**Product**
A low-profile mobile robot that drives under a loaded warehouse rack, lifts it, carries it away and turns it.

**Who needs it and why**
A rental firm lends these robots to warehouses for seasonal peaks. Floors differ, operators are new, and units come back scraped.

**Racks and floors (given)**
- Legs stand only at the corners: clear opening 1000 × 1100 mm, underside 300 mm above the floor.
- Code plates sit under each rack's middle and on the floor.
- Ramps to 4%, sills of 5 mm, dips of 3 mm under a wheel.
- Dry, dusty halls with dropped strapping.

**Targets**
- Payload 1500 kg, its centre up to 100 mm off the middle and 1.2 m high.
- Rack feet at least 25 mm off the floor within 6 s.
- Chassis can turn under a lifted rack without touching its legs, while the rack keeps its heading. A 90° rack turn takes at most 4 s.
- At least 1.4 m/s laden.
- Stops within 10 mm of a floor mark.
- 8 h per charge, on the firm's 48 V, 30 A chargers, by dock or cable.
- At most 1400 mm long and 350 kg.

**Safety and recovery**
- People share the aisles: ISO 3691-4, with detection of people to PL d.
- Covers and stop buttons take a 250 N push.
- A robot with dead electronics can still lower its load and be pushed away.

**Service**
- Two people change the battery on site with hand tools within an hour.

**Volume and maker**
- 300 a year.
- The maker is a builder of industrial vehicles with its own machining, fabrication and assembly. It has the trade's usual suppliers for castings, forgings, plastics, rubber, sheet metal, finishing, electronics and drives.

## Design

The rack sets the outline. Its underside is at 300 mm, so I put the deck top at 272 and give the lift 60 mm of stroke. The deck reaches 332, and the feet rise 32 mm. The width is 886 mm between legs 1000 apart. Turning under the rack is harder. The corners of the opening lie √(500² + 550²) = 743 mm from the middle, but the corners of a plain 886 × 1256 rectangle reach 769. I therefore sweep nose and tail on a 652 mm radius about the middle and put the drive wheels at mid-length, so that the robot spins on its own centre.

**Keeping the drive wheels loaded**

Two drive wheels steer, and four castors carry most of the load. On a rigid frame, one dip would leave a drive wheel hanging. Sprung drive wheels are the usual cure, but they fail here. Laden, I want about 2.1 kN on each wheel, and springs set for 4.3 kN would lift an empty robot that weighs 2.8 kN.

So I split the chassis into two halves on a cross hinge. The rear half carries the lift, and stands on its castors and on the hinge. The front half carries the drives, and the hinge presses on it between the wheels and the front castors. Grip then grows with the load. With the payload in the middle and the castors trailing, the hinge takes 14.7 × 462/707 = 9.6 kN, plus about 0.9 kN of the rear half's own weight. Of that, (390 − 245)/390 = 37% reaches the drive wheels.

The hinge is also the edge over which the load could tip, so it lies far forward and low: 245 mm ahead of the axle and 84 mm up. With the rear half's own weight, 1500 kg balances at about 288 mm ahead of the middle. The hardest stop, 2040 N at the floor, is about 1.14 m/s². For a load 1.2 m high that acts like a shift of 1116 × 1.14/9.81 = 130 mm. That leaves 158 mm against the 100 asked.

I size for a 5% ramp to have margin over the 4%. With the axle at the ramp's foot, the halves differ by about 1.9°. The hinge swings freely to 2°, then meets rubber, then steel at 2.5°. The castors are sprung types that stand on a solid stop and droop 6 mm, so the empty chassis can roll into a dip, and the deck keeps its height under load.

On 5%, the laden robot needs about 1785 × 9.81 × 0.05 = 880 N, plus some 260 N of rolling resistance. On 200 mm wheels that is 57 N m each. A 3.2 N m servo through 20:1 at 90% gives 57.6, so the motor is at its rating there. At 3000 rpm the wheel runs at 1.57 m/s. The reducer's bearings take 9 kN radially, against a 7.2 kN blow from a sill.

**Lifting in 177 mm of height**

Between the base plate's top and the lowered lift frame there are 177 mm. One upright ball screw would stack bearing, nut and stroke to 36.5 + 90 + 60 = 186.5 mm, and would stand in the middle, where the code cameras look up and down. Four corner screws would free the middle but must be kept in step.

I lay one screw flat instead. It pulls two 64 mm levers on a cross tube. Cranks of 80 mm on that tube lift the frame through short links, and two tie bars turn a second tube in step. Two guide posts take the side loads. The load with frame and deck is 15.5 kN, so the screw pulls 15.5 × 80/64 = 19.4 kN. That is 34 N m on a 10 mm lead, and about 1.5 N m at the motor through 25:1, where 2.4 is rated. At 15 mm/s the stroke takes 4 s. At the drive's 30 kN peak the screw pulls 37.5 kN, and the driven tube sees 18.8 kN × 121 mm = 2.27 kN m, or 222 MPa in a 50/32 tube of S355. The levers' twist brings that to about 245. Each laden lift bends it to 115 MPa beside the levers' welds, whose fatigue life is still to be worked out.

**Turning the rack but not the camera**

A small centre bearing would block the view of the rack's code. I use a slewing ring of 464 mm bore, with its toothed ring under the deck. The centre disc and upper camera stay with the lift frame, so nothing electrical turns endlessly and no slip ring is needed.

A 20-tooth pinion drives 200 teeth, behind a 40:1 reducer. A 1500 kg rack 1.2 m square has about 360 kg m² of inertia. The rated 340 N m accelerates it at 0.94 rad/s², so a quarter turn at 45°/s takes about 2.8 s.

The deck is 6061 aluminium, 15 mm thick and 20 round the ring. The same plate in steel would add about 55 kg, and would bring my 285 kg close to the limit. A steel hoop guards the gears, and a fabric bellows keeps strapping out at every height.

**Making 300 a year**

Both chassis halves are mostly laser-cut S355, welded in jigs. At this volume that needs no patterns, and sections can change from plate to plate. It asks for flat parts, and for bearings that forgive weld pull. I therefore bore the seats in the loose plates, use spherical plain bearings at the hinge and at the lift's pivots, and set the hinge and crank shafts with shims. Pins are turned from 42CrMo4, hardened and ground.

The shells are vacuum formed from 6 mm ABS over one tool each. That asks for draft on the steps, and for rounds of 9 to 10 mm on the main outer edges. The finished wall is about 3.5 mm. Most small plastics are moulded, with draft on their walls. Servos, reducers, castors, wheels, ball screw, slewing ring, battery and most electronics are bought.

**Power, cables and recovery**

The pack holds 48 × 40 = 1920 Wh. It sits ahead of the hinge, since the linkage leaves no room for it under the lift. Cables run in clips along both sides, cross the hinge in loops and rise to the lift frame in slack loops.

A key switch in the tail frees both wheel brakes for pushing. Held the other way, it frees the lift's brake, but only while resistors lie across the lift motor, so the load sinks at an estimated 8 mm/s. Neither needs the controller or the drivers. On the main 24 V converter and its distribution board, the switch would die with either of them, and the load would stay up. It therefore has a small converter of its own, fused and fed from the battery ahead of the main contactor. With a flat battery, a charger with a pilot pair feeds the switch through the socket.

**Assembly and service**

The rear half gets its castors, electronics, actuator, cranks and links. The front half is then pinned on, and the drives are bolted to it. Lift frame, guide posts, slewing ring and centre disc follow, then panels and battery, shells, bellows and deck. Service runs backwards. There is no hatch, so deck and bellows come off before the front shell frees the battery. That keeps the covers whole, but it is this design's weak point for a rental fleet, and stays open.

**Against the brief**

- **Size:** met. Length is 1256 mm of the 1400 allowed, with 28 mm free under the rack, 57 mm beside each leg line and 91 mm to the legs when turning.
- **Mass:** to be tested. Adding up the assemblies gives about 285 kg, which I carry as nominal; the limit is 350.
- **Lift:** met, 32 mm in about 4 s, against 25 in 6.
- **Payload and offset:** to be tested, and missed at a hard stop in a dip. On an even floor it holds by calculation, with little to spare at the castors. With the load 100 mm off on the diagonal and a hard stop in reverse, a rear castor sees up to about 7.2 kN: half of 10.7 on the pair, and 14.7 × 71/580 = 1.8 from the side offset. It is rated at 800 kg, or 7.8 kN. When one castor stands in a dip, its neighbour can take over much of its load and pass that rating. So each castor must be rated for its pair's whole load, which may ask for larger pots. At the rear that is 10.7 + 14.7 × 29/663 = 11.3 kN, with the load 100 mm straight back.
- **Rack turn:** met, 2.8 s against 4. The deck counter-turns to hold the rack's heading; how closely is to be tested.
- **Speed:** met, 1.57 m/s against 1.4.
- **Ramp:** met on torque: 4% takes 48 N m a wheel, and 5% is at the motors' rating of 57.6. Grip on dust is to be tested: with the load 100 mm back, 4% needs a friction of about 0.3. If it slips, the tyres need another compound.
- **Sills:** to be tested. Lifting the front castors 5 mm takes about 36 J, and rolling at 0.3 m/s brings 80 J. From standstill against a sill, the laden robot won't climb. So the controller backs it off by 300 mm and takes it across at 0.3 m/s. At 0.5 m/s² it has that speed after 0.3²/(2 × 0.5) = 0.09 m. The rest lets the castors swing round, and 300 mm is too short for the next wheels to meet the sill.
- **Dips:** to be tested. Empty, I estimate that a wheel keeps half its load at 4 mm. Laden, the castors stay on their stops, and a wheel may hang over a 3 mm dip. The give of tyres and frame must be worked out; if it is too small, the drive wheels must sit on a common beam that rocks sideways in the front half.
- **Dust and strapping:** to be tested. Bellows shield the gears, but the wheels are open to the floor and may need strap guards.
- **Stopping within 10 mm:** to be tested.
- **Running time:** to be tested. At a mean of 220 W a full pack lasts 1920/220 = 8.7 h, which leaves little for a reserve. Aged below 8 × 220/1920 = 92%, it misses the 8 h, so it must be larger.
- **Charging:** met at the dock for current, with 30 A from the tail contacts through a 40 A fuse. Do the contacts fit the firm's docks? If not, they must move. By cable it is open, since the socket in the nose needs a charger with a pilot pair. Do the firm's chargers have one? If not, an adapter that closes the socket's relay must be worked out.
- **ISO 3691-4, with detection of people to PL d:** missed. Scanners of the 60 mm class fit between shell and deck, but they are PL b. Stop buttons, contact strips and speed monitoring are PL d. Since people share the aisles, every robot needs larger scanners of PL d, and their mounts and the shells must be laid out anew.
- **250 N push:** to be tested on the covers. Two flanges behind each panel carry a blow on the stop button to steel posts.
- **Recovery:** to be tested under full load, and on down to the lower stop. Once the rack stands on its feet, only 15.5 − 14.7 = 0.8 kN of frame and deck is left to turn screw, reducer and motor, and friction may hold the deck against the rack. That is 0.06 N m at the motor before losses. If it sticks, the lift needs a hand drive. If the main 24 V converter or its distribution board is dead, the key switch still has its own converter.
- **Battery change within an hour:** to be tested, and doubtful with the deck in the way. If it takes longer, the battery needs a way out through the nose.

**Open points**

The model below still lacks these changes:

- PL d scanners, stronger castors and a larger battery: no release before they are in.
- Any charging adapter: this too, since the brief gives the chargers.

design.py (build123d, millimetres) builds the pieces and their assembly, and ends with product, the parts list, where each made piece names the folder of its shop programs. Its other words: bodies: what moves as one, the first standing still; joins: how the copies of a body hold; joints: a tree, each at 0 in the pose drawn; stops: copies that meet at the end of a range; loops: pins that close a linkage; couples: gears, screws, belts and cables; rolls: how it runs on the floor; springs: their two ends; cables: drawn only; order: each copy with the way it comes from, and how far; show: about six seconds of the product at work; along: threaded on before the wire is fixed; slings: cloth or cord fast to two bodies; carries: the load of its use; yearly: how many are made in a year; spec: the ratings, loads, sizes and flows of such a product; drives: what moves each axis; tools: tool points with their payload; tolerances: datums, sizes and fits that matter, by piece. Part 1 of 5:

FILE: design.py
"""Low-profile lifting and turning mobile robot for 1500 kg. Front toward -y, origin on the floor between the drive wheels."""
import functools
import math

from build123d import *


SIDES = (1, -1)  # left, right
RUNNING, PRESS, WELD_GAP = 0.05, 0.04, 0.2  # on a diameter
DRAFT, PILOT_D, CLINCH_D = 1.5, 2.3, 6.4  # of mouldings; holes for a 2.9 tapping screw and an M5 clinch nut
LEAD_IN, RELIEF, SINK_D = 0.5, 2, 9  # chamfer of a bore; groove at a ground shoulder; countersink for ISO 10642 M4
EDGE_BREAK = 0.4  # chamfer of cut edges that a hand meets
PITCH = {3: 0.5, 4: 0.7, 5: 0.8, 6: 1, 8: 1.25, 10: 1.5, 16: 2}
CLEAR = {3: 3.4, 4: 4.5, 5: 5.5, 6: 6.6, 8: 9, 10: 11, 16: 17.5}
KEY, KEY_SEAT, KEYWAY = 6, 3.5, 2.8  # DIN 6885: width, depth in the shaft and in the hub
END_WASHER = (30, 2)  # on the M6 screw in the end of a shaft or pin
GE20 = dict(bore=20, outer=35, inner_w=16, outer_w=12, ball=29)  # ISO 12240-1 spherical plain bearings
GE25 = dict(bore=25, outer=42, inner_w=20, outer_w=16, ball=35.5)
SEAT_N7 = (-0.033, -0.008)  # their seats, from the ring's size; drawn at the middle
EYE_D, PIVOT_EYE_D = (round(size["outer"] + sum(SEAT_N7) / 2, 2) for size in (GE20, GE25))

# Shells. A plan outline is half width, half length, radius of the sweep, radius of the corner.
SKIRT_Z, LIP_Z, SHOULDER_Z, TOP_Z, STEP_Z = 25, 48, 150, 177, 224
SKIRT, SHOULDER = (442, 620, 644, 90), (439, 617, 641, 88)
FRONT_TOP, REAR_TOP = (411, 555, 580, 70), (411, 590, 612, 62)
NOSE_BLEND, PAST_SEAM = 250, 40
SWELL_FLAT, SWELL_FOOT, FRONT_SWELL, REAR_SWELL = 30, 85, 28, 21
FRONT_STEP, FRONT_STEP_R = [(408, -98), (86, -426)], 16
REAR_STEP, REAR_STEP_R = [(408, -452), (290, -452), (150, -538)], 40
STEP_DRAFT, CREASE_R, STEP_EDGE_R, SHOULDER_EDGE_R, STEP_FOOT_R = 3, 10, 9, 9, 1.5  # the tool's edges are a sheet's thickness round
FRONT_BROW_R, REAR_BROW_R, BROW_ROOT_X, BROW_ROOT_R, BROW_BLEND_R = 114, 118, 404, 123, 25
WALL, SEAM, ARCH_R = 3.5, 2.5, 107
REAR_ARCH_RISE = 8  # the wheels ride on the front half and rise 11 in the rear arches at the hinge's stop
LIP_Y, TRIM_R = 357, 4
NOTCH_W, NOTCH_Z, NOTCH_R = 228, 116, 8
BEZEL_W, BEZEL_H, BEZEL_Z, BEZEL_DEPTH, BUTTON_PITCH = 88, 22, 134, 10, 22
FRONT_WELL_R, REAR_WELL_R = 334, 312  # the front shell swings clear of the bellows and its ring
SHELL_PLUG, SHELL_PLUG_AT = (18, 48, 12), (345, -362)
FRONT_LASER_Y, REAR_LASER_Y, LASER_HOLE = 541, 575, 66
NOSE_SCREW_X, NOSE_SCREW_BACK, SEAT_D, SEAT_DEPTH = 91, 6, 16, 1.5
LAMP_ANGLE, LAMP_TOP_Z, LAMP_FOOT, LAMP_HEAD = 43, 72, (-189, -11), (-170, -22)
LAMP_BOARD_OUT, LAMP_BOARD_U, LAMP_BOARD_Z, LAMP_BOARD, LAMP_SCREW_U = 604, -98, 60, (130, 18), 59
EYE_ANGLE, EYE_OUT, EYE_Z, EYE_TILT, EYE, EYE_TIP_R = 53, 642.3, 97, 35, (20, 8), 4
LENS_WALL, LENS_FLANGE, LENS_BACK, PANE_T, SOCKET_L = 2, WALL + 0.1, WALL + 1.6, 3, 9

# Contact strips
BUMPER, BUMPER_T, BUMPER_H, BUMPER_END_Y = (443, 628, 652, 90), 16, 22, 400
RAIL_T, RAIL_H, END_SCREW_Y, END_SCREW_Z, END_SEAT, END_SLOT = 5, 15, 371, 36.5, 3, 7

# Deck
DECK, DECK_CORNER_R, DECK_BLEND_R, DECK_Z, DECK_T, DECK_EDGE_R = (379, 549, 595), 80, 200, 272, 15, 3
DECK_WELL_R, DECK_BOLT_R, DECK_BOLT_SEAT, DECK_WASHER = 245, 280, (21, 8), (10.5, 20, 2)
FIXTURE_PITCH, FIXTURE_SEAT, FIXTURE_HOLE, DECK_WINDOW, DECK_WINDOW_Y = 500, (32, 6), (16, 16), (88, 54), 435
DECK_PAD, DECK_PAD_T, DECK_PILOT_R, DECK_PILOT_H = (350, 400), 5, 266, 3  # half width and radius of the thick middle; its fit on the gear ring
DOWEL_D, DOWEL_L, DOWEL_SLOT, DOWEL_SLOT_DEPTH, DOWEL_ANGLE = 8, 20, (12, 8.1), 11, 22.5
DISC_R, DISC_HOLE_R, DISC_Z, PANEL_T = 258, 68, 252, 4
DISC_TRIM, WHEEL_TRIM, TRIM_T = (178, 196), (58, 82), 1
DISC_TRIM_GAP, WHEEL_TRIM_GAP = (20, 80, 0), (5, 83, -30)  # width, bearing and slant

# Chassis
BASE_Z, BASE_T, BASE_CORNER_R, RIB_T, THRUST_RIB_T = SKIRT_Z + 1, 5, 6, 6, 10
FLOOR = BASE_Z + BASE_T
REAR_TOOLING, FRONT_TOOLING = ([(s * x, y) for x, y in half for s in SIDES] for half in (((150, -260), (400, 126), (260, 555)), ((300, 55), (300, -250), (290, -520))))  # holes that hold the base plates on the router and in the welding jig
WEB_X, WEB_T, WEB_TOP, WEB_TAIL_TOP, TONGUE_Y = 201, 10, 175, 120, -292
WEB_IN, WEB_OUT = WEB_X - WEB_T / 2, WEB_X + WEB_T / 2
ROCKER_X, ROCKER_T, ROCKER_TOP, ARM_Y, ARM_KNEE_Y = 226, 8, 178, 90, -230
ROCKER_IN, ROCKER_OUT = ROCKER_X - ROCKER_T / 2, ROCKER_X + ROCKER_T / 2
MOUNT_X, MOUNT_T = 368, 10
FRONT_RIB_Y, FRONT_RIB_TOP, LAP_Z, ARM_RIB_Y, ARM_FLOOR_Z, ARM_FLOOR_T = -316, 152, 95, ARM_Y - 5, 41, 8
END_RIB_BACK, END_RIB_TOP = 28, 130
NOSE_RIB_Y, TAIL_RIB_Y = END_RIB_BACK + RIB_T - FRONT_LASER_Y, REAR_LASER_Y - END_RIB_BACK - RIB_T
WHEEL_BAY_Y, BAY_WALL_Y, BAY_WALL_TOP, THRUST_RIB_Y = 112, 140, 182, 212
WEB_SLOPE = ((THRUST_RIB_Y + 12, WEB_TOP), (330, WEB_TAIL_TOP))
# The hinge is the front edge of the load's base, so it lies low and far forward: 1500 kg balances at 288 ahead of the middle. It may stand 220 off the middle
# with its centre 0.6 m high, or 100 off and 1.2 m high; the rear castors then keep their load in the hardest stop (2040 N at the floor), on a ramp too.
HINGE_Y, HINGE_Z, HINGE_SWING, BUFFER_SWING = -245, 84, 2.5, 2  # the foot of a 5% ramp takes 1.9 degrees
HINGE_STOP = (30, 132)
PIVOT_D, PIVOT_SEAT_L, PIVOT_FLANGE_D, PIVOT_FLANGE_T, PIVOT_BOLT_R = 30, 18, 60, 6, 23
PIVOT_L, SHIM_T = PIVOT_SEAT_L + GE25["inner_w"] + 1, 2  # shims of 0.5 to 4 take up what the weldments stray
CRANK_BEARING_X, HINGE_BEARING_X = (x + SHIM_T - PIVOT_SEAT_L - GE25["inner_w"] / 2 for x in (WEB_OUT, ROCKER_OUT))
HINGE_BODY_D, HINGE_FLANGE_D, HINGE_BOLT_R, HINGE_THROAT = 52, 78, 33, 36
HINGE_BODY_L = HINGE_BEARING_X + GE25["outer_w"] / 2 - WEB_IN
STOP_RING_BORE, BUFFER_BORE = (round(GE25["bore"] + 2 * math.dist(HINGE_STOP, (HINGE_Y, HINGE_Z)) * math.radians(swing), 1) for swing in (HINGE_SWING, BUFFER_SWING))
STOP_RING_D, BUFFER_D = 76, 60
POT_D, POT_WALL, LID_T, FRONT_CASTER_Y, REAR_CASTER_Y = 168, 3, 8, -412, 440
CASTER_H, CASTER_R, CASTER_TRAIL, CASTER_BOLTS, CASTER_PLATE_T = 130, 50, 22, 80, 8
# Each castor stands on its arm's stop, with its spring set 40 N under the empty robot's weight on it, and follows the floor 6 down at 22 N/mm.
# So the chassis rolls into a dip under one drive wheel, which keeps half its load at 4 deep.
CASTER_PIVOT_Y, CASTER_DROOP, CASTER_FORK_Z, CASTER_ARM_T, CASTER_PIN_D = -66, 4, 105, 13.8, 12  # the droop in degrees
CASTER_SPRING, CASTER_SPRING_Y = (12.5, 25, 26), -42  # ISO 10243 die spring 25 x 32, as fitted
FRONT_CASTERS = [(s * (ROCKER_OUT + POT_D / 2), FRONT_CASTER_Y) for s in SIDES]
REAR_CASTERS = [(s * (WEB_OUT + POT_D / 2), REAR_CASTER_Y) for s in SIDES]
CASTERS = FRONT_CASTERS + REAR_CASTERS
BRACKET_T, BRACKET_W, BRACKET_L, BRACKET_REACH, BRACKET_BOLT_Z, BRACKET_BOLTS = 3, 32, 47, 37, 158, 18
FRONT_SCREW_X, FRONT_BRACKET_Y = MOUNT_X + MOUNT_T - BRACKET_REACH, -93
REAR_SCREW_X, REAR_SCREW_Y = 312, BAY_WALL_Y + RIB_T - BRACKET_REACH
SPACER_L, SHELF_W, SHELF_L, SHELF_BOLTS, SHELF_BOLT_Z = 35, 204, 58, 90, 112
SHELF_Z = TOP_Z - WALL - SPACER_L
LASER_W, LASER_BOLTS, LASER_D, LASER_TOP = 60, 36, 54, 229

# Wheels, and their drives
WHEEL_R, WHEEL_W, WHEEL_X, CORE_R, CAP_R = 100, 50, 411, 86, 85
WHEEL_FACE, WHEEL_WEB, WHEEL_PILOT, WHEEL_BOLT_R, CAP_BOLT_R = 20, 12, 40, 28, 71
CAP_DISH_R, CAP_DISH_DEPTH, CAP_DISH_BEVEL = 53, 2, 1.5
CAP_X = WHEEL_X + WHEEL_W / 2 - 1
WHEEL_SPIGOT, REDUCER_BOLT_R, WHEEL_RATIO, WHEEL_INPUT = 90, 54.5, 20, (60, 100)  # input: behind the face, out from the axle
SERVO_80 = dict(frame=80, spigot=70, circle=90, bolt=6, shaft=19, shaft_l=35, key=6, flange=10, length=160)
WHEEL_SERVO_80 = dict(SERVO_80, length=180)
SERVO_60 = dict(frame=60, spigot=50, circle=70, bolt=5, shaft=14, shaft_l=30, key=5, flange=8, length=135)

# Lift
STROKE, LIFT_ARM, TIE_ARM, DRIVE_ARM, LINK_L = 60, 80, 72, 64, 60
OVERRUN = 2  # from each end of the stroke to its steel stop
SWING, TOP_SWING = (math.asin((STROKE / 2 + over) / LIFT_ARM) for over in (0, OVERRUN))
CRANK_X, CRANK_T, CRANK_HUB_R, EYE_R, LUG_Y, LUG_BACK, SHAFT_Z = 160, 8, 35, 20, 180, 77, 140
SHAFT_YS = (-LUG_Y - LUG_BACK, LUG_Y - LUG_BACK)
TIP_Y, TIP_Z = LIFT_ARM * math.cos(SWING), SHAFT_Z - STROKE / 2
TIE_Y, TIE_Z, TIE_W = -TIE_ARM * math.sin(SWING), SHAFT_Z - TIE_ARM * math.cos(SWING), 16
LINK_LEAN = math.asin((LUG_BACK - TIP_Y) / LINK_L)
LUG_Z = TIP_Z + LINK_L * math.cos(LINK_LEAN)
TUBE_D, TUBE_BORE, TUBE_END = 50, 32, CRANK_BEARING_X + GE25["outer_w"] / 2
PIN_D, LINK_T, LINK_R, LEVER_T = GE20["bore"], GE20["outer_w"], 24, GE20["outer_w"]
FORK_FLOAT, TRUNNION_FLOAT = 2, 1  # beside each bearing, for plate thickness, welding and coat
CHEEK_X = GE20["inner_w"] / 2 + FORK_FLOAT + CRANK_T / 2
PIN_L, PIN_FLANGE_D, PIN_FLANGE_T, KEEPER_R = 2 * CHEEK_X + CRANK_T + 2, 46, 4, 17
NUT_Y, SCREW_Z = SHAFT_YS[1] - DRIVE_ARM * math.sin(SWING), SHAFT_Z - DRIVE_ARM * math.cos(SWING)
SCREW_D, LEAD, NUT_D, NUT_L, NUT_FLANGE, NUT_FLANGE_T, NUT_BOLT_R = 32, 10, 50, 90, (80, 62), 12, 32.5  # SFU3210-4
BLOCK, NUT_THREAD = (100, 62, 44), 16
TRUNNION_L, TRUNNION_Y, TRUNNION_GROOVE, DRAW_THREAD, SET_SCREW_LS = 22, 256, (18, 6.4), 10, (10, 25)
NUT_TRAVEL = TRUNNION_Y - NUT_Y - math.hypot(TRUNNION_Y - SHAFT_YS[1] - DRIVE_ARM * math.sin(TOP_SWING), DRIVE_ARM * (math.cos(SWING) - math.cos(TOP_SWING)))
HOUSING, HOUSING_LIP, HOUSING_THROAT, THRUST_BEARING = (112, 76, 64), 10, 40, (25, 62, 36.5)  # two 31305, face to face
CAGE_ROOM, HEAD_SEAT = (52, 3), (11, 6.5)
REDUCER_FACE = dict(spigot=68, spigot_l=3, circle=80, flange=90, thread=14, body=80)  # of a 90 mm planetary reducer
HOUSING_BACK, LIFT_SPIGOT, LIFT_SPIGOT_L, LIFT_BOLT_R = HOUSING[2] / 2, REDUCER_FACE["spigot"], REDUCER_FACE["spigot_l"], REDUCER_FACE["circle"] / 2
BEARING_AT, NUT_FACE = HOUSING_LIP - HOUSING_BACK, NUT_Y - BLOCK[2] / 2 - TRUNNION_Y  # along the actuator, from its trunnions
STOP_D, STOP_BORE, STOP_SPIGOT = 46, 34, (HOUSING_THROAT - 0.1, HOUSING_LIP - CAGE_ROOM[1] - 1)
STOP_L = round(NUT_FLANGE_T - NUT_L - NUT_FACE - NUT_TRAVEL - HOUSING_BACK - 0.05, 1)
LIFT_REDUCER_L, LIFT_RATIO, TAIL_D, TAIL_L, TAIL_KEY_L = 90, 25, 20, 35, 32
LEVER_X, KEEL_X = (w / 2 + TRUNNION_FLOAT + GE20["inner_w"] / 2 for w in (BLOCK[0], HOUSING[0]))
GUIDE_X, GUIDE_D, GUIDE_PLAY, GUIDE_SEAT, BRIDGE_T, BRIDGE_Y = 105, 30, 0.1, 5, 15, (-46, 36)
POST_HEAD_D, POST_HEAD_T, POST_HEXAGON, POST_HOLE, PAD_D, PAD_T = 42, 6, (22, 8), 46, 56, 12
BUSH_D, BUSH_L, BUSH_FLANGE_D, BUSH_FLANGE_T = 34, 14, 42, 2  # ISO 3547 flanged bush
PLATE_Z, PLATE_T, PLATE_R = 208, 15, (226, 266)
PLATE_TOP = PLATE_Z + PLATE_T
GUIDE_TOP = PLATE_Z - PAD_T - BUSH_FLANGE_T
BRIDGE_Z = GUIDE_TOP - BRIDGE_T
POST_Z = BRIDGE_Z - STROKE - 16  # the top of a post's head; the upper switch has room under the bridge
HORN_Y, HORN_FOOT, HORN_TIP = 156, 48, 32
SWITCH_ZS, SWITCH_D, SWITCH_L, SWITCH_SET = (POST_Z - POST_HEAD_T, POST_Z + STROKE), 12, 45, 3  # at the head's leading edges; set so far each way

# Turntable
MODULE, RING_TEETH, PINION_TEETH, BACKLASH, PINION_ANGLE = 3, 200, 20, 0.25, 67.5
RING_BORE_R, RACE_R, RING_BOLT_R, RING_BOLTS, GEAR_Z = 232, 261, 245, 12, 229
RING_SEAT_R, RING_SEAT_Z, RING_FIT = 268, PLATE_TOP - 2, 0.1  # faced after welding, round a spigot
ZERO_MARK, ZERO_MARK_ANGLE = (18, 10), 112.5  # a pocket that frees the M12 switch (IEC 60947-5-2), between two deck screws; the deck's zero is taught from it
PINION_AT = Vector(MODULE * (RING_TEETH + PINION_TEETH) / 2, 0).rotate(Axis.Z, PINION_ANGLE)
PINION_H, PINION_BORE, PINION_SEAT = 20, 22, (32, 5.5)
PINION_HUB, PINION_KEY_L = (36, 17), 28
GUARD_R, GUARD_LOBE_R, GUARD_T, GUARD_Z, GUARD_H, SPOKE_W = 306, 48, 2, 213, 35, 16  # the radii of its middle
BELLOWS_OUT, BELLOWS_IN, BELLOWS_WALL, BELLOWS_FOLDS, BELLOWS_RISE = 16, 4.5, 2.5, 9, 1.7  # from the guard's middle; walls measured level; rise of a fold, lowered
CUFF_IN, CUFF_RING, CUFF_RING_T, CUFF_SPACER_L = 6, (5, 17), 3, 45  # the lower cuff and its ring, from the guard's middle
CUFF_SCREWS = [(s * WEB_X, -round(math.sqrt((GUARD_R + sum(CUFF_RING) / 2) ** 2 - WEB_X ** 2))) for s in SIDES]
CUFF_TAPE_W, CUFF_TAPE_T = 10, 0.5  # foam tape under the ring, which grows less with heat than the shell does
CUFF_Z, CUFF_SPACER_Z = STEP_Z + CUFF_TAPE_T + CUFF_RING_T, STEP_Z + CUFF_TAPE_T - CUFF_SPACER_L
TURN_SPIGOT, TURN_BOLT_R, TURN_RATIO, TURN_INPUT = REDUCER_FACE["spigot"], REDUCER_FACE["circle"] / 2, 40, (113, 80)
DISC_BOLT_R, DISC_SPACER_L = sum(DISC_TRIM) / 2, DISC_Z - PANEL_T - PLATE_TOP
CAMERA_W, CAMERA_BOLTS, CAMERA_RISE, CAMERA_VIEW = 44, 60, 35, (46, 80)
BRIDGE_WINDOW = (136, CAMERA_W + 4)  # the upper camera dips into it at the lift's lower stop

# Nose and tail panels
PANEL_Y, PANEL_W, PANEL_SILL, PANEL_TOP, PANEL_WALL = 612.5, 280, 47, 118, 3
POST_X, POST_ZS, POST_SEAT = 130, (59, 106), 5
PANEL_FLANGE, SEAT_FLOOR_R, FUNNEL_WALL = (2 * POST_X - 24, 2.4, 22), 0.6, (3.5, 2.2)  # the funnel's wall of 2, measured across and upright
PANEL_ROUND, PANEL_ROOT_R = PANEL_WALL / 2, PANEL_FLANGE[1] / 2  # inside corners of the bays, and roots of all that stands on the back
BAY_X, BAY_Z, BAY, BAY_DEPTH, PANEL_HOLE = 84, 91, (54, 46), 12, 22.3  # IEC 60947-5-1 mounting hole
FUNNEL_MOUTH, FUNNEL_THROAT, FUNNEL_DEPTH, EYE_BOLTS = (104, 44), (50, 24), 18, 72
CONTACT, CONTACT_ZS, CONTACT_BOLTS, LUG_WINDOW, LUG_BARREL = (80, 15, 6), (86, 106), 56, (28, 11), (-8.5, 15)
ISOLATOR_KNOB, ISOLATOR_BODY, ISOLATOR_STUDS, ISOLATOR_SCREWS = 34, (42, 40), (22, 14), [(19, 15), (-19, -15)]  # diameter and depth; pitch and length
RELEASE_D, RELEASE_FLAT, RELEASE_L, RELEASE_Z, RELEASE_PLAY = 16, 7, 30, 65, 0.15  # the flat from its axis; a socket of 26 goes over its nut

# Electrics. A unit is its length, width and height; its ears stand out at both ends.
EAR_L, EAR_T = 12, 3
BATTERY, BATTERY_Y, MAT_T, MAT_SQUEEZE, MAT_W = (420, 176, 130), -414, 6, 2, 20
BATTERY_LUG_X, BATTERY_Z = 100, FLOOR + MAT_T - MAT_SQUEEZE
BATTERY_TOP = BATTERY_Z + BATTERY[2]
TRAY_X, TRAY_Y, TRAY, TRAY_BOLTS, TRAY_WINDOW = 318, 234, (206, 166), (194, 150), (176, 154)
TRAY_TOP = FLOOR + PANEL_T
DRIVER, CONTACTOR, FUSE_HOLDER, BUS_BLOCK = (112, 34, 96), (46, 46, 60), (84, 28, 30), (50, 40, 36)
CONTROLLER, CONVERTER, SAFETY, RADIO, SPEAKER = (200, 130, 50), (110, 80, 40), (100, 45, 90), (70, 46, 26), (56, 56, 30)
DRIVERS_AT = [(s * x, TRAY_Y, 90) for s in SIDES for x in (388, 343)]  # x, y, heading: left wheel, turn, right wheel, lift
CONTACTOR_AT, BUS_AT, FUSE_AT = (-290, 196, 90), (-290, 274, 90), (-246, TRAY_Y, 90)
CONTROLLER_AT, CONVERTER_AT, SAFETY_AT = (0, -150, 0), (-130, 310, 90), (-130, 460, 90)
BRANCH_FUSES_AT, CHARGE_CONTACTOR_AT = (-178, 460, 90), (-165, 576, 0)
RADIO_AT, SPEAKER_AT = (195, -546, 0), (-195, -548, 0)
SOCKET_RELAY, SOCKET_RELAY_AT = (60, 44, 24), (102, -540, 0)
BRAKE_RELAY, BRAKE_RELAY_AT = (80, 23, 70), (352, 337, 0)
DYNAMIC_BRAKE, DYNAMIC_BRAKE_AT = (80, 32, 70), (-352, 337, 0)
RELEASE_CONVERTER, RELEASE_CONVERTER_AT = (52, 28, 24), (-255, 335, 0)
BOARD, BOARD_X, BOARD_BOLTS, BOARD_T, STANDOFF_L, STANDOFF_D = (84, 130), 272, (74, 120), 1.6, 12, 4.2
BOARD_PLUGS = {"supply": (-22, 55), "safety": (-2, 55), "drivers": (12, 55), "brakes": (25, 55), "controller": (0, -55), **{f"lamp {k}": (34, 12 * k - 60) for k in (1, 2, 3, 4)}}
BOARD_R, LAMP_PLUG_U = 3, -44
FRONT_CLIP_X, BAY_CLIP_X, WEB_CLIP_ALONG, BRIDGE_CLIP_AT = 258, 261, 22, (56, -34)
FRONT_LOOM, BAY_LOOM, WEB_LOOM, BRIDGE_LOOM, CLIP_WALL = (46, 10), (62, 22), (84, 30), (28, 8), 1.5  # the room in a clip's strap


# ---------------------------------------------------------------- places and sketches

def at(point, axis=(0, 0, 1), x_dir=None):
    return Location(Plane(origin=point, z_dir=axis, x_dir=x_dir))


def upright(x, thick):
    """Place of a plate that is drawn in y and z, with its middle at x."""
    return Location(Plane.YZ.offset(x - thick / 2))


def across(y):
    """Place of a rib that is drawn in x and z, with its rear face at y."""
    return Location(Plane.XZ.offset(-y))


def circle_of(radius, count, start=0):
    return [(radius * math.cos(a), radius * math.sin(a)) for k in range(count) for a in [math.radians(start + 360 * k / count)]]


def grid_of(wide, long, x=0, y=0):
    return [(x + i * wide / 2, y + j * long / 2) for i in SIDES for j in SIDES]


def ears_of(unit, place):
    """The two screws of an electrical unit."""
    x, y, heading = place
    return [(x + u, y + v) for u, v in circle_of((unit[0] + EAR_L) / 2, 2, heading)]


def mirrored(points):
    return points + [(-x, y) for x, y in points[::-1]]


def section(points, *reliefs):
    """Half section (radius, height) of a round piece; a ground one has relief grooves about the points given."""
    with BuildSketch(Plane.XZ, mode=Mode.PRIVATE) as sketch:
        Polygon(*points, align=None)
        if reliefs:
            holes(reliefs, RELIEF)
    return sketch.sketch


def lever(radius, reach, tip_radius, angle=0):
    """Two round ends and their tangents."""
    sine = (radius - tip_radius) / reach
    cosine = math.sqrt(1 - sine * sine)
    flank = [(radius * sine, radius * cosine), (reach + tip_radius * sine, tip_radius * cosine)]
    with BuildSketch(mode=Mode.PRIVATE) as sketch:
        with BuildLine():
            Line(*flank)
            Line(*[(x, -y) for x, y in flank])
            ThreePointArc(flank[0], (-radius, 0), (flank[0][0], -flank[0][1]))
            ThreePointArc(flank[1], (reach + tip_radius, 0), (flank[1][0], -flank[1][1]))
        make_face()
    return sketch.sketch.rotate(Axis.Z, angle)


def holes(points, diameter):
    """Round holes in the sketch at hand."""
    with Locations(*points):
        Circle(diameter / 2, mode=Mode.SUBTRACT)


def windows(*boxes, radius=12):
    """Rounded openings (x0, y0, x1, y1) in the sketch at hand."""
    for x0, y0, x1, y1 in boxes:
        with Locations(((x0 + x1) / 2, (y0 + y1) / 2)):
            RectangleRounded(abs(x1 - x0), abs(y1 - y0), radius, mode=Mode.SUBTRACT)


def lead_in(part, *diameters, axis=Axis.Z):
    """Chamfers the mouths of these bores in the top face of the part at hand."""
    mouths = part.faces().filter_by(Plane.XY).sort_by(axis)[-1].edges().filter_by(GeomType.CIRCLE)
    chamfer([edge for edge in mouths if edge.is_closed and any(abs(2 * edge.radius - d) < 0.01 for d in diameters)], LEAD_IN)


def blind_threads(places, size, depth):
    """Tapped holes that go down from the places, drilled three pitches deeper."""
    with Locations(*places):
        Cylinder(size / 2, depth, align=HANGING, mode=Mode.SUBTRACT)
        Cylinder(round(size - PITCH[size], 1) / 2, depth + 3 * PITCH[size], align=HANGING, mode=Mode.SUBTRACT)


def tooth_outline(teeth):
    """Involute spur gear, 20 degrees, with a tooth on +x."""
    pitch_r = MODULE * teeth / 2
    base_r, root_r, tip_r = pitch_r * math.cos(math.radians(20)), pitch_r - 1.25 * MODULE, pitch_r + MODULE
    involute = lambda r: math.tan(a := math.acos(min(base_r / r, 1))) - a
    half = lambda r: (math.pi * MODULE - BACKLASH) / (4 * pitch_r) + involute(pitch_r) - involute(r)
    radii = (max(base_r, root_r), pitch_r, tip_r)
    spot = lambda r, way, turn=0: (r * math.cos(a := turn + way * half(r)), r * math.sin(a))
    with BuildLine(mode=Mode.PRIVATE) as tooth:
        for way in SIDES:
            ThreePointArc(*[spot(r, way) for r in radii])
            if base_r > root_r:
                Line(spot(root_r, way), spot(base_r, way))
        RadiusArc(spot(tip_r, -1), spot(tip_r, 1), -tip_r)
        RadiusArc(spot(root_r, 1), spot(root_r, -1, 2 * math.pi / teeth), -root_r)
    flanks = tooth.wire().order_edges()
    return Face(Wire([edge.rotate(Axis.Z, 360 * k / teeth) for k in range(teeth) for edge in flanks]))


STANDING, HANGING = (Align.CENTER, Align.CENTER, Align.MIN), (Align.CENTER, Align.CENTER, Align.MAX)
UP, DOWN, FORE, AFT, LEFT, RIGHT = (0, 0, 1), (0, 0, -1), (0, -1, 0), (0, 1, 0), (1, 0, 0), (-1, 0, 0)
ENDS = (Location(), Rot(0, 0, 180))  # what the nose has, and the same at the tail


def plan_corners(sizes, inset=0):
    """Where the side, the corner, the sweep, the blend and the flat nose of a plan outline meet, and their radii."""
    half_w, half_l, sweep, corner, blend = (size - inset for size in (*sizes, NOSE_BLEND))
    nose = Vector(math.sqrt((sweep - blend) ** 2 - (half_l - blend) ** 2), blend - half_l)
    bend = Vector(half_w - corner, -math.sqrt((sweep - corner) ** 2 - (half_w - corner) ** 2))
    return [Vector(half_w, bend.Y), bend.normalized() * sweep, nose.normalized() * sweep, Vector(nose.X, -half_l)], [corner, sweep, blend]


def plan(sizes, inset=0, z=0, swell=None, back=PAST_SEAM):
    """The front half of a plan outline; the swell carries the laser."""
    points, radii = plan_corners(sizes, inset)
    points, radii, nose = [Vector(points[0].X, back), *points], [0, *radii], points[-1].Y
    if swell is not None:
        r = ((SWELL_FOOT - SWELL_FLAT) ** 2 + swell ** 2) / (4 * swell) if swell else 0
        points += [Vector(SWELL_FOOT, nose), Vector((SWELL_FOOT + SWELL_FLAT) / 2, nose - swell / 2), Vector(SWELL_FLAT, nose - swell)]
        radii += [0, -r, r]
    points += [Vector(-p.X, p.Y) for p in points[::-1]]
    with BuildLine(mode=Mode.PRIVATE) as line:
        for p, q, r in zip(points, points[1:] + points[:1], [*radii, 0, *radii[::-1], 0]):
            RadiusArc(p, q, r) if r else Line(p, q)
    face = Face(line.wire())
    return (face if face.normal_at().Z > 0 else -face).moved(Location((0, 0, z)))


def corner_plane(side, angle, out, z=0):
    """An upright plane that faces a front corner; its x runs counterclockwise round the robot."""
    way = Vector(side * math.cos(math.radians(angle)), -math.sin(math.radians(angle)))
    return Plane(origin=way * out + Vector(0, 0, z), x_dir=(-way.Y, way.X, 0), z_dir=way)


def lamp_window(side, grow=0, foot=LIP_Z):
    slopes = [(head - base) / (LAMP_TOP_Z - LIP_Z) for base, head in zip(LAMP_FOOT, LAMP_HEAD)]
    flank = lambda k, z: (side * (LAMP_FOOT[k] + slopes[k] * (z - LIP_Z) + (2 * k - 1) * grow * math.hypot(1, slopes[k])), z)
    with BuildSketch(corner_plane(side, LAMP_ANGLE, LAMP_BOARD_OUT - 10), mode=Mode.PRIVATE) as sketch:
        Polygon(flank(0, foot), flank(1, foot), flank(1, LAMP_TOP_Z + grow), flank(0, LAMP_TOP_Z + grow), align=None)
        fillet(sketch.vertices().group_by(Axis.Y)[-1], TRIM_R + grow)
    return sketch.sketch


def oval(inset=0):
    """Four arcs."""
    long, wide, tip = (size - inset for size in (*EYE, EYE_TIP_R))
    flank = ((long - tip) ** 2 + wide ** 2 - tip ** 2) / (2 * (wide - tip))
    centre = Vector(0, wide - flank)
    x, y, _ = centre + (Vector(long - tip, 0) - centre).normalized() * flank
    with BuildLine(mode=Mode.PRIVATE) as line:
        for s in SIDES:
            ThreePointArc((x, s * y), (0, s * wide), (-x, s * y))
            ThreePointArc((s * x, y), (s * long, 0), (s * x, -y))
    return Face(line.wire())


def eye_plane(side):
    plane = corner_plane(side, EYE_ANGLE, EYE_OUT, EYE_Z)
    return Plane(plane.location * Rot(0, 0, -side * EYE_TILT))


# ---------------------------------------------------------------- shells and what they carry

@functools.cache
def skin(front, inset):
    """The outer body of a shell with its nose at -y; set in by the wall, it is the forming tool."""
    top, swell = (FRONT_TOP, FRONT_SWELL) if front else (REAR_TOP, REAR_SWELL)
    step, step_r = (FRONT_STEP, FRONT_STEP_R) if front else (REAR_STEP, REAR_STEP_R)
    step_foot, tighter = TOP_Z - 10, 0.7 * inset
    drop, draw, swell = (0.56 * inset, 0.33 * inset, swell) if front else (0.42 * inset, 0.4 * inset, swell - 0.4 * inset)  # keeps the wall even on the slopes
    slope = (BROW_ROOT_R - (FRONT_BROW_R if front else REAR_BROW_R)) / (SHOULDER[0] - BROW_ROOT_X)
    on_brow = lambda x: (x, BROW_ROOT_R - (x - BROW_ROOT_X) * slope - inset * math.hypot(1, slope))
    on_skirt = lambda z: (SKIRT[0] - inset - (SKIRT[0] - SHOULDER[0]) * (z - SKIRT_Z + inset) / (SHOULDER_Z - drop - SKIRT_Z + inset), z)
    with BuildPart() as raised:
        for z in (step_foot, STEP_Z - inset):
            with BuildSketch(Plane.XY.offset(z)) as outline:
                Polygon(*mirrored([(step[0][0], PAST_SEAM - 10), *step]), align=None)
                fillet([v for v in outline.vertices() if v.Y < 0], step_r)
                if back := inset + (z - step_foot) * math.tan(math.radians(STEP_DRAFT)):
                    offset(amount=-back, kind=Kind.INTERSECTION)
        loft(ruled=True)
        fillet([e for e in raised.edges().group_by(Axis.Z)[-1] if e.center().Y < 0], STEP_EDGE_R - tighter)
    with BuildPart() as brows:
        with BuildSketch(Plane.XY.offset(WHEEL_R)):
            Polygon((MOUNT_X, 0), (SKIRT[0], 0), on_brow(SKIRT[0]), on_brow(MOUNT_X), align=None)
            mirror(about=Plane.YZ)
        revolve(axis=Axis((0, 0, WHEEL_R), LEFT), revolution_arc=180)
        with BuildSketch(Plane.XZ.offset(-PAST_SEAM)):
            Polygon(*mirrored([on_skirt(SKIRT_Z), on_skirt(WHEEL_R + BROW_ROOT_R - inset)]), align=None)
        extrude(amount=2 * WHEEL_R, dir=FORE, mode=Mode.INTERSECT)
    with BuildPart() as part:
        loft([plan(SKIRT, inset, SKIRT_Z - inset, 0), plan(SHOULDER, inset, SHOULDER_Z - drop, 0), plan(top, draw, TOP_Z - inset, swell)], ruled=True)
        fillet([e for e in part.edges().group_by(Axis.Z)[-1] if e.center().Y < 0], CREASE_R - tighter)
        add(brows.part)
        cones = [face for face in part.faces().filter_by(GeomType.CONE) if face.center().Z > TOP_Z]
        fillet([e for face in cones for e in face.edges() if e.bounding_box().max.Z < TOP_Z + 0.1], BROW_BLEND_R + inset)
        fillet([e for e in part.edges().filter_by(Plane.XY) if abs(e.center().Z - SHOULDER_Z + drop) < 0.01 and e.center().Y < 0], SHOULDER_EDGE_R - (tighter if front else inset))  # it runs on over the brows
        add(raised.part)
        if not front and not inset:  # the sheet's free side rounds the long crease between step and brow
            fillet([e for e in part.edges(Select.NEW) if e.center().Y < 0], STEP_FOOT_R)
    return part.part


def shell_screws(front):
    """Where a shell is screwed down: x, y and the height of its skin."""
    laser_y, side_x, side_y = (FRONT_LASER_Y, FRONT_SCREW_X, FRONT_BRACKET_Y) if front else (REAR_LASER_Y, REAR_SCREW_X, -REAR_SCREW_Y)
    return [(s * x, y, z) for x, y, z in ((NOSE_SCREW_X, NOSE_SCREW_BACK - laser_y, TOP_Z), (side_x, side_y, STEP_Z)) for s in SIDES]


def round_the_gears(grow, angle=PINION_ANGLE):
    """The outline that holds gear ring and pinion, so far outside the middle of their guard."""
    return lever(GUARD_R + grow, PINION_AT.length, GUARD_LOBE_R + grow, angle)


def well(front, inset=0):
    """The opening for the turntable, with a lobe for its pinion."""
    with BuildSketch(mode=Mode.PRIVATE) as sketch:
        Circle(FRONT_WELL_R - inset) if front else add(round_the_gears(REAR_WELL_R - GUARD_R - inset), rotation=180)
    return sketch.sketch


def laser_opening(front):
    with BuildSketch(mode=Mode.PRIVATE) as sketch:
        with Locations((0, -FRONT_LASER_Y if front else -REAR_LASER_Y)):
            RectangleRounded(LASER_HOLE, LASER_HOLE, 8)
    return sketch.sketch


def shell_side_openings(front):
    with BuildSketch(Plane.YZ, mode=Mode.PRIVATE) as sketch:
        SlotCenterToCenter(2 * (WHEEL_R if front else WHEEL_R + REAR_ARCH_RISE), 2 * ARCH_R, rotation=90)
        with Locations((-LIP_Y - 150, 0)):
            RectangleRounded(300, 2 * LIP_Z, TRIM_R)
    return sketch.sketch


def shell_nose_openings(front):
    with BuildSketch(Plane.XZ.offset(PANEL_Y - 5), mode=Mode.PRIVATE) as sketch:
        RectangleRounded(NOTCH_W, 2 * NOTCH_Z, NOTCH_R)
        if front:
            with Locations((0, BEZEL_Z)):
                SlotOverall(BEZEL_W, BEZEL_H)
    return sketch.sketch


def shell(front):
    with BuildPart() as part:
        add(skin(front, 0))
        add(skin(front, WALL), mode=Mode.SUBTRACT)
        split(bisect_by=Plane.XZ.offset(SEAM))
        extrude(shell_side_openings(front), SKIRT[0] + 10, both=True, mode=Mode.SUBTRACT)
        for opening in (well(front), laser_opening(front)):
            extrude(opening.moved(Pos(0, 0, TOP_Z - 10)), STEP_Z, mode=Mode.SUBTRACT)
        extrude(shell_nose_openings(front), 20, mode=Mode.SUBTRACT)
        for side in SIDES:
            extrude(lamp_window(side, foot=LIP_Z - 6), 60, mode=Mode.SUBTRACT)
            if front:
                extrude(eye_plane(side) * oval(), 8, both=True, mode=Mode.SUBTRACT)
        with Locations(*shell_screws(front)):
            CounterBoreHole(CLEAR[6] / 2, SEAT_D / 2, SEAT_DEPTH, 2 * WALL)
    return part.part


def make_front_shell():
    return shell(True)


def make_rear_shell():
    return shell(False)


def lamp_board_place(side):
    return corner_plane(side, LAMP_ANGLE, LAMP_BOARD_OUT - BOARD_T).location * Pos(side * LAMP_BOARD_U, LAMP_BOARD_Z) * ENDS[side < 0]


LENS_PLANES = [corner_plane(side, LAMP_ANGLE, LAMP_BOARD_OUT) for side in SIDES]


def behind_skirt(inset):
    """All that lies so far within the skirt, as the left lens sees it."""
    with BuildPart(mode=Mode.PRIVATE) as part:
        loft([plan(SKIRT, inset, SKIRT_Z), plan(SHOULDER, inset, SHOULDER_Z)], ruled=True)
    return LENS_PLANES[0].to_local_coords(part.part)


def lens_layer(outer, inner, grow, foot):
    """A slice of the skirt within the lamp's outline."""
    with BuildPart(mode=Mode.PRIVATE) as part:
        extrude(LENS_PLANES[0].to_local_coords(lamp_window(1, grow, foot)), 60, dir=UP, taper=0.6)
        add(behind_skirt(outer), mode=Mode.INTERSECT)
        add(behind_skirt(inner), mode=Mode.SUBTRACT)
    return part.part


LENS_BOSSES = [(LAMP_BOARD_U + s * LAMP_SCREW_U, LAMP_BOARD_Z) for s in SIDES]


def lens_hollow(grow):
    return lens_layer(LENS_WALL - grow, LENS_BACK + 2, grow - LENS_WALL, LIP_Z + 0.3 + LENS_WALL - grow)


def lens_posts(diameter, taper, up_to):
    with BuildPart(mode=Mode.PRIVATE) as part:
        with BuildSketch():
            with Locations(*LENS_BOSSES):
                Circle(diameter / 2)
        extrude(amount=40, taper=taper)
        add(behind_skirt(up_to), mode=Mode.INTERSECT)
    return part.part


@functools.cache
def make_left_light_lens():
    """A diffuser that lies flush in the skirt, with a bonding flange and two bosses for its lamp board."""
    with BuildPart() as part:
        add(lens_layer(LENS_FLANGE, LENS_BACK, 5, LIP_Z))
        add(lens_layer(0, LENS_FLANGE + 0.5, 0, LIP_Z + 0.3))
        add(lens_hollow(0), mode=Mode.SUBTRACT)
        add(lens_posts(5.8, -0.6, LENS_WALL - 0.5))
        add(lens_posts(PILOT_D, 0.6, LENS_WALL), mode=Mode.SUBTRACT)
    return part.part


def make_right_light_lens():
    with BuildPart() as part:
        add(mirror(make_left_light_lens(), Plane.YZ, mode=Mode.PRIVATE))
    return part.part


def make_lamp_board():
    with BuildPart() as part:
        with BuildSketch():
            RectangleRounded(*LAMP_BOARD, BOARD_R)
            holes(circle_of(LAMP_SCREW_U, 2), 3.2)
        extrude(amount=BOARD_T)
    return part.part


def make_sensor_window():
    """The oval pane over a front light, with a socket behind it for the corner sensor."""
    with BuildPart() as part:
        extrude(oval(0.1), PANE_T, dir=DOWN)
        with BuildSketch(Plane.XY.offset(-PANE_T)):
            Circle(EYE[1] - 0.3)
        extrude(amount=-SOCKET_L, taper=1)
        with Locations((0, 0, -PANE_T + 1)):
            Cone(SWITCH_D / 2 + 0.2, SWITCH_D / 2 + 0.05, 11, align=HANGING, mode=Mode.SUBTRACT)
    return part.part


def make_button_bezel():
    with BuildPart() as part:
        with BuildSketch():
            SlotOverall(BEZEL_W - 0.2, BEZEL_H - 0.2)
        extrude(amount=-BEZEL_DEPTH)
        with BuildSketch():
            SlotOverall(BEZEL_W - 3.4, BEZEL_H - 3.4)
        extrude(amount=PANEL_WALL - BEZEL_DEPTH, mode=Mode.SUBTRACT)
        with GridLocations(BUTTON_PITCH, 0, 3, 1):
            Hole(SWITCH_D / 2 + 0.15)
    return part.part


PANEL_PLANE = Plane.XZ.offset(PANEL_Y)
PANEL_SCREWS = [(s * POST_X, z) for s in SIDES for z in POST_ZS]


def deepest(part):
    """The edges of a panel's feature that lie furthest into the robot."""
    return part.edges().group_by(Axis.Y)[-1]


def panel_bays(grow):
    """The two sunk bays, grown by the wall or part of it."""
    with BuildPart(mode=Mode.PRIVATE) as part:
        with BuildSketch(PANEL_PLANE):
            with Locations(*[(s * BAY_X, BAY_Z) for s in SIDES]):
                RectangleRounded(BAY[0] + 2 * grow, BAY[1] + 2 * grow, 4 + grow)
        extrude(amount=-BAY_DEPTH - grow, taper=DRAFT)
        fillet(deepest(part), PANEL_ROUND + grow)
    return part.part


def panel_seats(grow):
    """The four screw seats, grown likewise."""
    with BuildPart(mode=Mode.PRIVATE) as part:
        with BuildSketch(PANEL_PLANE):
            with Locations(*PANEL_SCREWS):
                Circle(4.5 + grow)
        extrude(amount=-POST_SEAT - grow, taper=DRAFT)
        fillet(deepest(part), SEAT_FLOOR_R + grow / 2)
    return part.part


def roots(part):
    """Where the features that were just added stand on a panel's back."""
    return [e for e in part.edges(Select.NEW) if abs(e.bounding_box().max.Y + PANEL_Y - PANEL_WALL) < 0.01]


@functools.cache
def panel_frame():
    """What the nose and tail panels share; two flanges carry a blow on the stop button to the posts."""
    long, thick, deep = PANEL_FLANGE
    with BuildPart(mode=Mode.PRIVATE) as back:
        with BuildSketch(PANEL_PLANE.offset(-PANEL_WALL)):
            with Locations((0, PANEL_SILL + thick / 2), (0, PANEL_TOP - thick / 2)):
                Rectangle(long, thick)
        extrude(amount=-deep, taper=DRAFT / 2)
        add(split(panel_bays(PANEL_WALL), PANEL_PLANE.offset(-PANEL_WALL), Keep.BOTTOM, Mode.PRIVATE))
        fillet([e for e in back.edges(Select.NEW) if e.center().Y > PANEL_WALL - PANEL_Y + 0.1], PANEL_ROUND)
    with BuildPart() as part:
        with BuildSketch(PANEL_PLANE):
            with Locations((0, (PANEL_SILL + PANEL_TOP) / 2)):
                RectangleRounded(PANEL_W, PANEL_TOP - PANEL_SILL, 3)
        extrude(amount=-PANEL_WALL)
        add([back.part, panel_seats(PANEL_WALL)])
        plate = part.faces().filter_by(Plane.XZ).group_by(Axis.Y)[1]
        fillet([e for e in plate.edges() if PANEL_SILL + thick - 0.1 < e.center().Z < PANEL_TOP - thick + 0.1 and abs(e.center().X) < PANEL_W / 2 - 1], PANEL_ROOT_R)
        add([panel_bays(0), panel_seats(0)], mode=Mode.SUBTRACT)
        with BuildSketch(PANEL_PLANE):
            with Locations(*[(s * BAY_X, BAY_Z) for s in SIDES]):
                Circle(PANEL_HOLE / 2)
            with Locations(*PANEL_SCREWS):
                Circle(CLEAR[4] / 2)
        extrude(amount=-2 * BAY_DEPTH, mode=Mode.SUBTRACT)
    return part.part


def funnel(wider=0, higher=0):
    with BuildPart(mode=Mode.PRIVATE) as part:
        for depth, (wide, high) in ((0, FUNNEL_MOUTH), (FUNNEL_DEPTH, FUNNEL_THROAT)):
            with BuildSketch(PANEL_PLANE.offset(-depth)):
                with Locations((0, BAY_Z)):
                    RectangleRounded(wide + 2 * wider, high + 2 * higher, 3 + higher)
        loft()
    return part.part


def make_nose_panel():
    back, bosses = PANEL_PLANE.offset(-FUNNEL_DEPTH - PANEL_WALL), [(s * EYE_BOLTS / 2, BAY_Z) for s in SIDES]
    with BuildPart() as part:
        add(panel_frame())
        add(funnel(*FUNNEL_WALL))
        fillet(roots(part), PANEL_ROOT_R)
        with BuildSketch(back):
            with Locations(*bosses):
                Circle(3)
        extrude(amount=13, taper=-DRAFT)
        fillet(part.edges(Select.NEW), PANEL_ROOT_R / 2)
        add(funnel(), mode=Mode.SUBTRACT)
        with BuildSketch(back):
            with Locations(*bosses):
                Circle(PILOT_D / 2)
        extrude(amount=7.5, mode=Mode.SUBTRACT)
    return part.part


def release_hole():
    """Its flat keeps the key switch from turning."""
    with BuildSketch(mode=Mode.PRIVATE) as sketch:
        Circle(RELEASE_D / 2 + RELEASE_PLAY)
        split(bisect_by=Plane.XZ.offset(-RELEASE_FLAT - RELEASE_PLAY))
    return sketch.sketch


def make_tail_panel():
    with BuildPart() as part:
        add(panel_frame())
        with BuildSketch(PANEL_PLANE):
            with Locations(*[(s * CONTACT_BOLTS / 2, z) for s in SIDES for z in CONTACT_ZS]):
                Circle(CLEAR[5] / 2)
            with Locations(*[(0, z) for z in CONTACT_ZS]):
                RectangleRounded(*LUG_WINDOW, 3)
            with Locations((0, RELEASE_Z)):
                add(release_hole())
        extrude(amount=-PANEL_WALL, mode=Mode.SUBTRACT)
        with BuildSketch(PANEL_PLANE.offset(-BAY_DEPTH)):
            with Locations((BAY_X, BAY_Z)):
                Circle(ISOLATOR_KNOB / 2 + 0.25)
                with Locations(*ISOLATOR_SCREWS):
                    Circle(CLEAR[4] / 2)
        extrude(amount=-PANEL_WALL, mode=Mode.SUBTRACT)
    return part.part


def make_panel_post():
    with BuildPart() as part:
        with BuildSketch() as sketch:
            with Locations((0, FLOOR)):
                Rectangle(18, PANEL_TOP - FLOOR, align=(Align.CENTER, Align.MIN))
            fillet(sketch.vertices().group_by(Axis.Y)[-1], 4)
            holes([(0, z) for z in POST_ZS], 4)
        extrude(amount=RIB_T)
    return part.part


def make_charging_contact():
    with BuildPart() as part:
        with BuildSketch():
            RectangleRounded(*CONTACT[:2], 4)
            holes([(0, 0), *circle_of(CONTACT_BOLTS / 2, 2)], 5)
        extrude(amount=CONTACT[2])
    return part.part


END_BLOCK_L = BUMPER_END_Y - LIP_Y - 3


def end_slot(width, z=0):
    with BuildSketch(Plane.XY.offset(z), mode=Mode.PRIVATE) as sketch:
        SlotCenterPoint((END_SLOT / 2, 0), (0, 0), width)
    return sketch.sketch


def make_end_block():
    """A hollow cap that closes a contact strip; drawn about its screw, and the same either way up."""
    wall = 2.5
    with BuildPart() as part:
        for inset, mode in ((0, Mode.ADD), (wall, Mode.SUBTRACT)):
            with BuildSketch():
                with Locations((BUMPER_END_Y - END_SCREW_Y - END_BLOCK_L / 2, 0)):
                    RectangleRounded(END_BLOCK_L - 2 * inset, BUMPER_H - 2 * inset, 3.5 - inset)
            extrude(amount=BUMPER_T - inset, taper=DRAFT, mode=mode)
            if not inset:
                fillet(part.edges().group_by(Axis.Z)[-1], 3)
        extrude(end_slot(12), BUMPER_T - 1, dir=UP, taper=-DRAFT)
        extrude(end_slot(8.2, END_SEAT), BUMPER_T, dir=UP, taper=-DRAFT, mode=Mode.SUBTRACT)
        Hole(CLEAR[4] / 2)
    return part.part


def make_bumper_rail():
    with BuildPart() as part:
        with BuildSketch():
            add(plan(BUMPER, BUMPER_T, back=-LIP_Y))
            add(plan(BUMPER, BUMPER_T + RAIL_T), mode=Mode.SUBTRACT)
        extrude(amount=RAIL_H)
        with BuildSketch(Plane.YZ):
            with Locations((-END_SCREW_Y, END_SCREW_Z - FLOOR)):
                Circle(2)
        extrude(amount=BUMPER[0], both=True, mode=Mode.SUBTRACT)
    return part.part


def deck_plan():
    with BuildSketch(mode=Mode.PRIVATE) as outline:
        Circle(DECK[2])
        Rectangle(2 * DECK[0], 2 * DECK[1], mode=Mode.INTERSECT)
        fillet([v for v in outline.vertices() if abs(v.X) > DECK[0] - 0.1], DECK_CORNER_R)
        fillet([v for v in outline.vertices() if abs(v.Y) > DECK[1] - 0.1], DECK_BLEND_R)
        Circle(DECK_WELL_R, mode=Mode.SUBTRACT)
        with Locations((0, DECK_WINDOW_Y)):
            RectangleRounded(*DECK_WINDOW, 4, mode=Mode.SUBTRACT)
    return outline.sketch


def deck_pad():
    with BuildSketch(mode=Mode.PRIVATE) as outline:
        Circle(DECK_PAD[1])
        Rectangle(2 * DECK_PAD[0], 2 * DECK[1], mode=Mode.INTERSECT)
        fillet([v for v in outline.vertices() if abs(v.X) > DECK_PAD[0] - 0.1], DECK_CORNER_R)
        Circle(DECK_PILOT_R, mode=Mode.SUBTRACT)
    return outline.sketch

DECK_PLATE_T, DECK_SCREWS, DOWEL_AT = DECK_T + DECK_PAD_T, circle_of(DECK_BOLT_R, 8), circle_of(DECK_BOLT_R, 1, DOWEL_ANGLE)[0]


def dowel_slot():
    with BuildSketch(Plane.XY.offset(-DECK_PLATE_T), mode=Mode.PRIVATE) as outline:
        with Locations(DOWEL_AT):
            SlotOverall(*DOWEL_SLOT, rotation=DOWEL_ANGLE)
    return outline.sketch


def make_deck():
    """The gear ring's spigot centres it, and a dowel in a radial slot clocks it."""
    with BuildPart() as part:
        extrude(deck_plan(), DECK_T, dir=DOWN)
        underside, top = part.faces().filter_by(Plane.XY).sort_by(Axis.Z)
        fillet(underside.outer_wire().edges() + top.outer_wire().edges() + top.inner_wires().sort_by(SortBy.LENGTH)[-1].edges(), DECK_EDGE_R)
        extrude(deck_pad(), DECK_PLATE_T, dir=DOWN)
        with Locations(*DECK_SCREWS):
            CounterBoreHole(CLEAR[10] / 2, DECK_BOLT_SEAT[0] / 2, DECK_BOLT_SEAT[1])
        with GridLocations(FIXTURE_PITCH, FIXTURE_PITCH, 2, 2):
            CounterBoreHole(FIXTURE_HOLE[0] / 2, FIXTURE_SEAT[0] / 2, FIXTURE_SEAT[1], FIXTURE_HOLE[1])  # for a fixture's locating pegs
        pad, *undersides, top = [face for face in part.faces().filter_by(Plane.XY).sort_by(Axis.Z) if face.area > math.pi * FIXTURE_SEAT[0] ** 2]
        window_and_well = [min(face.inner_wires(), key=lambda wire: wire.length) for face in undersides]
        mouths = [*top.inner_wires().sort_by(SortBy.LENGTH)[:-1], *window_and_well, pad.outer_wire(), pad.inner_wires().sort_by(SortBy.LENGTH)[-1]]
        peg_holes = [e for e in part.edges().filter_by(GeomType.CIRCLE) if abs(2 * e.radius - FIXTURE_HOLE[0]) < 0.01 and abs(e.center().Z + FIXTURE_SEAT[1]) < 0.01]
        chamfer([e for wire in mouths for e in wire.edges()] + peg_holes, EDGE_BREAK)
        extrude(dowel_slot(), DOWEL_SLOT_DEPTH, dir=UP, mode=Mode.SUBTRACT)
    return part.part


def screwed_disc(radius, bore, bolt_r):
    with BuildPart() as part:
        Cylinder(radius, PANEL_T, align=HANGING)
        if bore:
            Hole(bore)
        with PolarLocations(bolt_r, 4, 45):
            CounterSinkHole(CLEAR[4] / 2, SINK_D / 2, counter_sink_angle=90)
    return part.part


def make_centre_disc():
    with BuildPart() as part:
        add(screwed_disc(DISC_R, DISC_HOLE_R, DISC_BOLT_R))
        chamfer([e for e in part.edges().filter_by(GeomType.CIRCLE) if e.radius > SINK_D], EDGE_BREAK)
    return part.part


def make_wheel_cap():
    with BuildPart() as part:
        add(screwed_disc(CAP_R, 0, CAP_BOLT_R))
        Hole(CAP_DISH_R, CAP_DISH_DEPTH)
        chamfer(part.faces().sort_by(Axis.Z)[-1].inner_wires().sort_by(SortBy.LENGTH)[-1].edges(), CAP_DISH_BEVEL)
    return part.part


def screw_cover(radii, gap):
    """Half a ring that is stuck over the countersunk screws."""
    width, bearing, slant = gap
    with BuildPart() as part:
        with BuildSketch() as halves:
            Circle(radii[1])
            Circle(radii[0], mode=Mode.SUBTRACT)
            with PolarLocations(sum(radii) / 2, 2, bearing):
                Rectangle(2 * (radii[1] - radii[0]), width, slant, mode=Mode.SUBTRACT)
        extrude(halves.faces().sort_by(Axis.X)[-1], TRIM_T, dir=UP)
        fillet(part.edges().filter_by(Axis.Z), 2)
        chamfer(part.edges().group_by(Axis.Z)[-1], EDGE_BREAK)
    return part.part


def make_disc_screw_cover():
    return screw_cover(DISC_TRIM, DISC_TRIM_GAP)


def make_wheel_screw_cover():
    return screw_cover(WHEEL_TRIM, WHEEL_TRIM_GAP)


CUP_WALL, CUP_RIM, CUP_FLANGE = 2, DISC_HOLE_R + 1, 10  # wall and flange
CUP_INSIDE = [(CUP_RIM, 0), (CUP_RIM - 0.4, -10), (35.2, -14), (35, -17), (22, -17)]
CUP_OUTSIDE = [(CUP_RIM + CUP_WALL, -CUP_WALL), (CUP_RIM + 1.6, -11.8), (37.2, -15.8), (37, -19), (22, -19)]
CUP_ROUNDS = (1.5 * CUP_WALL, 1.5 * CUP_WALL, CUP_WALL, CUP_WALL)  # outside of its four bends; the inside of each is half a wall round


def make_camera_cup():
    """The stepped well round the upward camera, hanging under the centre disc."""
    with BuildPart() as part:
        with BuildSketch(Plane.XZ) as sketch:
            Polygon(*CUP_INSIDE, *CUP_OUTSIDE[::-1], (CUP_RIM + CUP_FLANGE, -CUP_WALL), (CUP_RIM + CUP_FLANGE, 0), align=None)
            for k, radius in enumerate(CUP_ROUNDS):
                for corner, r in zip((CUP_INSIDE[k], CUP_OUTSIDE[k]), (radius, CUP_WALL / 2)[::(-1) ** k]):
                    fillet(sketch.vertices().sort_by_distance((*corner, 0))[0], r)
        revolve(axis=Axis.Z)
    return part.part


# ---------------------------------------------------------------- chassis: two weldments

def pivot_seat(*centres, bore=PIVOT_D, bolt_r=PIVOT_BOLT_R):
    """Bore and four M6 threads for a flanged pivot pin or bearing housing."""
    holes(centres, bore)
    holes([(y + u, z + v) for y, z in centres for u, v in circle_of(bolt_r, 4, 45)], 6)


FLOOR_UNITS = [(CONTROLLER, CONTROLLER_AT), (CONVERTER, CONVERTER_AT), (SAFETY, SAFETY_AT), (FUSE_HOLDER, BRANCH_FUSES_AT), (CONTACTOR, CHARGE_CONTACTOR_AT),
               (BRAKE_RELAY, BRAKE_RELAY_AT), (DYNAMIC_BRAKE, DYNAMIC_BRAKE_AT), (RELEASE_CONVERTER, RELEASE_CONVERTER_AT)]
NOSE_UNITS = [(RADIO, RADIO_AT), (SPEAKER, SPEAKER_AT), (SOCKET_RELAY, SOCKET_RELAY_AT)]
LEFT_TRAY_UNITS = [(DRIVER, place) for place in DRIVERS_AT[:2]]
RIGHT_TRAY_UNITS = [(DRIVER, place) for place in DRIVERS_AT[2:]] + [(CONTACTOR, CONTACTOR_AT), (BUS_BLOCK, BUS_AT), (FUSE_HOLDER, FUSE_AT)]
TRAY_SCREWS = [p for s in SIDES for p in grid_of(*TRAY_BOLTS, s * TRAY_X, TRAY_Y)]
CAMERA_SCREWS = circle_of(CAMERA_BOLTS / 2, 2)
unit_screws = lambda units: [p for unit in units for p in ears_of(*unit)]
REAR_BASE_SCREWS, FRONT_BASE_SCREWS = unit_screws(FLOOR_UNITS) + TRAY_SCREWS + CAMERA_SCREWS, unit_screws(NOSE_UNITS)


def rear_base_plan():
    with BuildSketch(mode=Mode.PRIVATE) as outline:
        add(plan(BUMPER, BUMPER_T, back=-WHEEL_BAY_Y), rotation=180)
        with Locations((0, TONGUE_Y)):
            Rectangle(2 * WEB_OUT, WHEEL_BAY_Y - TONGUE_Y, align=(Align.CENTER, Align.MIN))
        fillet([v for v in outline.vertices() if 0 < v.Y < WHEEL_BAY_Y + 1 and abs(v.X) < WEB_OUT + 1], BASE_CORNER_R)
        holes(REAR_CASTERS, POT_D - 2 * POT_WALL)
        holes(circle_of(GUIDE_X, 2), POST_HOLE)
        RectangleRounded(*CAMERA_VIEW, 6, mode=Mode.SUBTRACT)
        windows(*[(s * TRAY_X - TRAY_WINDOW[0] / 2, TRAY_Y - TRAY_WINDOW[1] / 2, s * TRAY_X + TRAY_WINDOW[0] / 2, TRAY_Y + TRAY_WINDOW[1] / 2) for s in SIDES])
    return outline.sketch
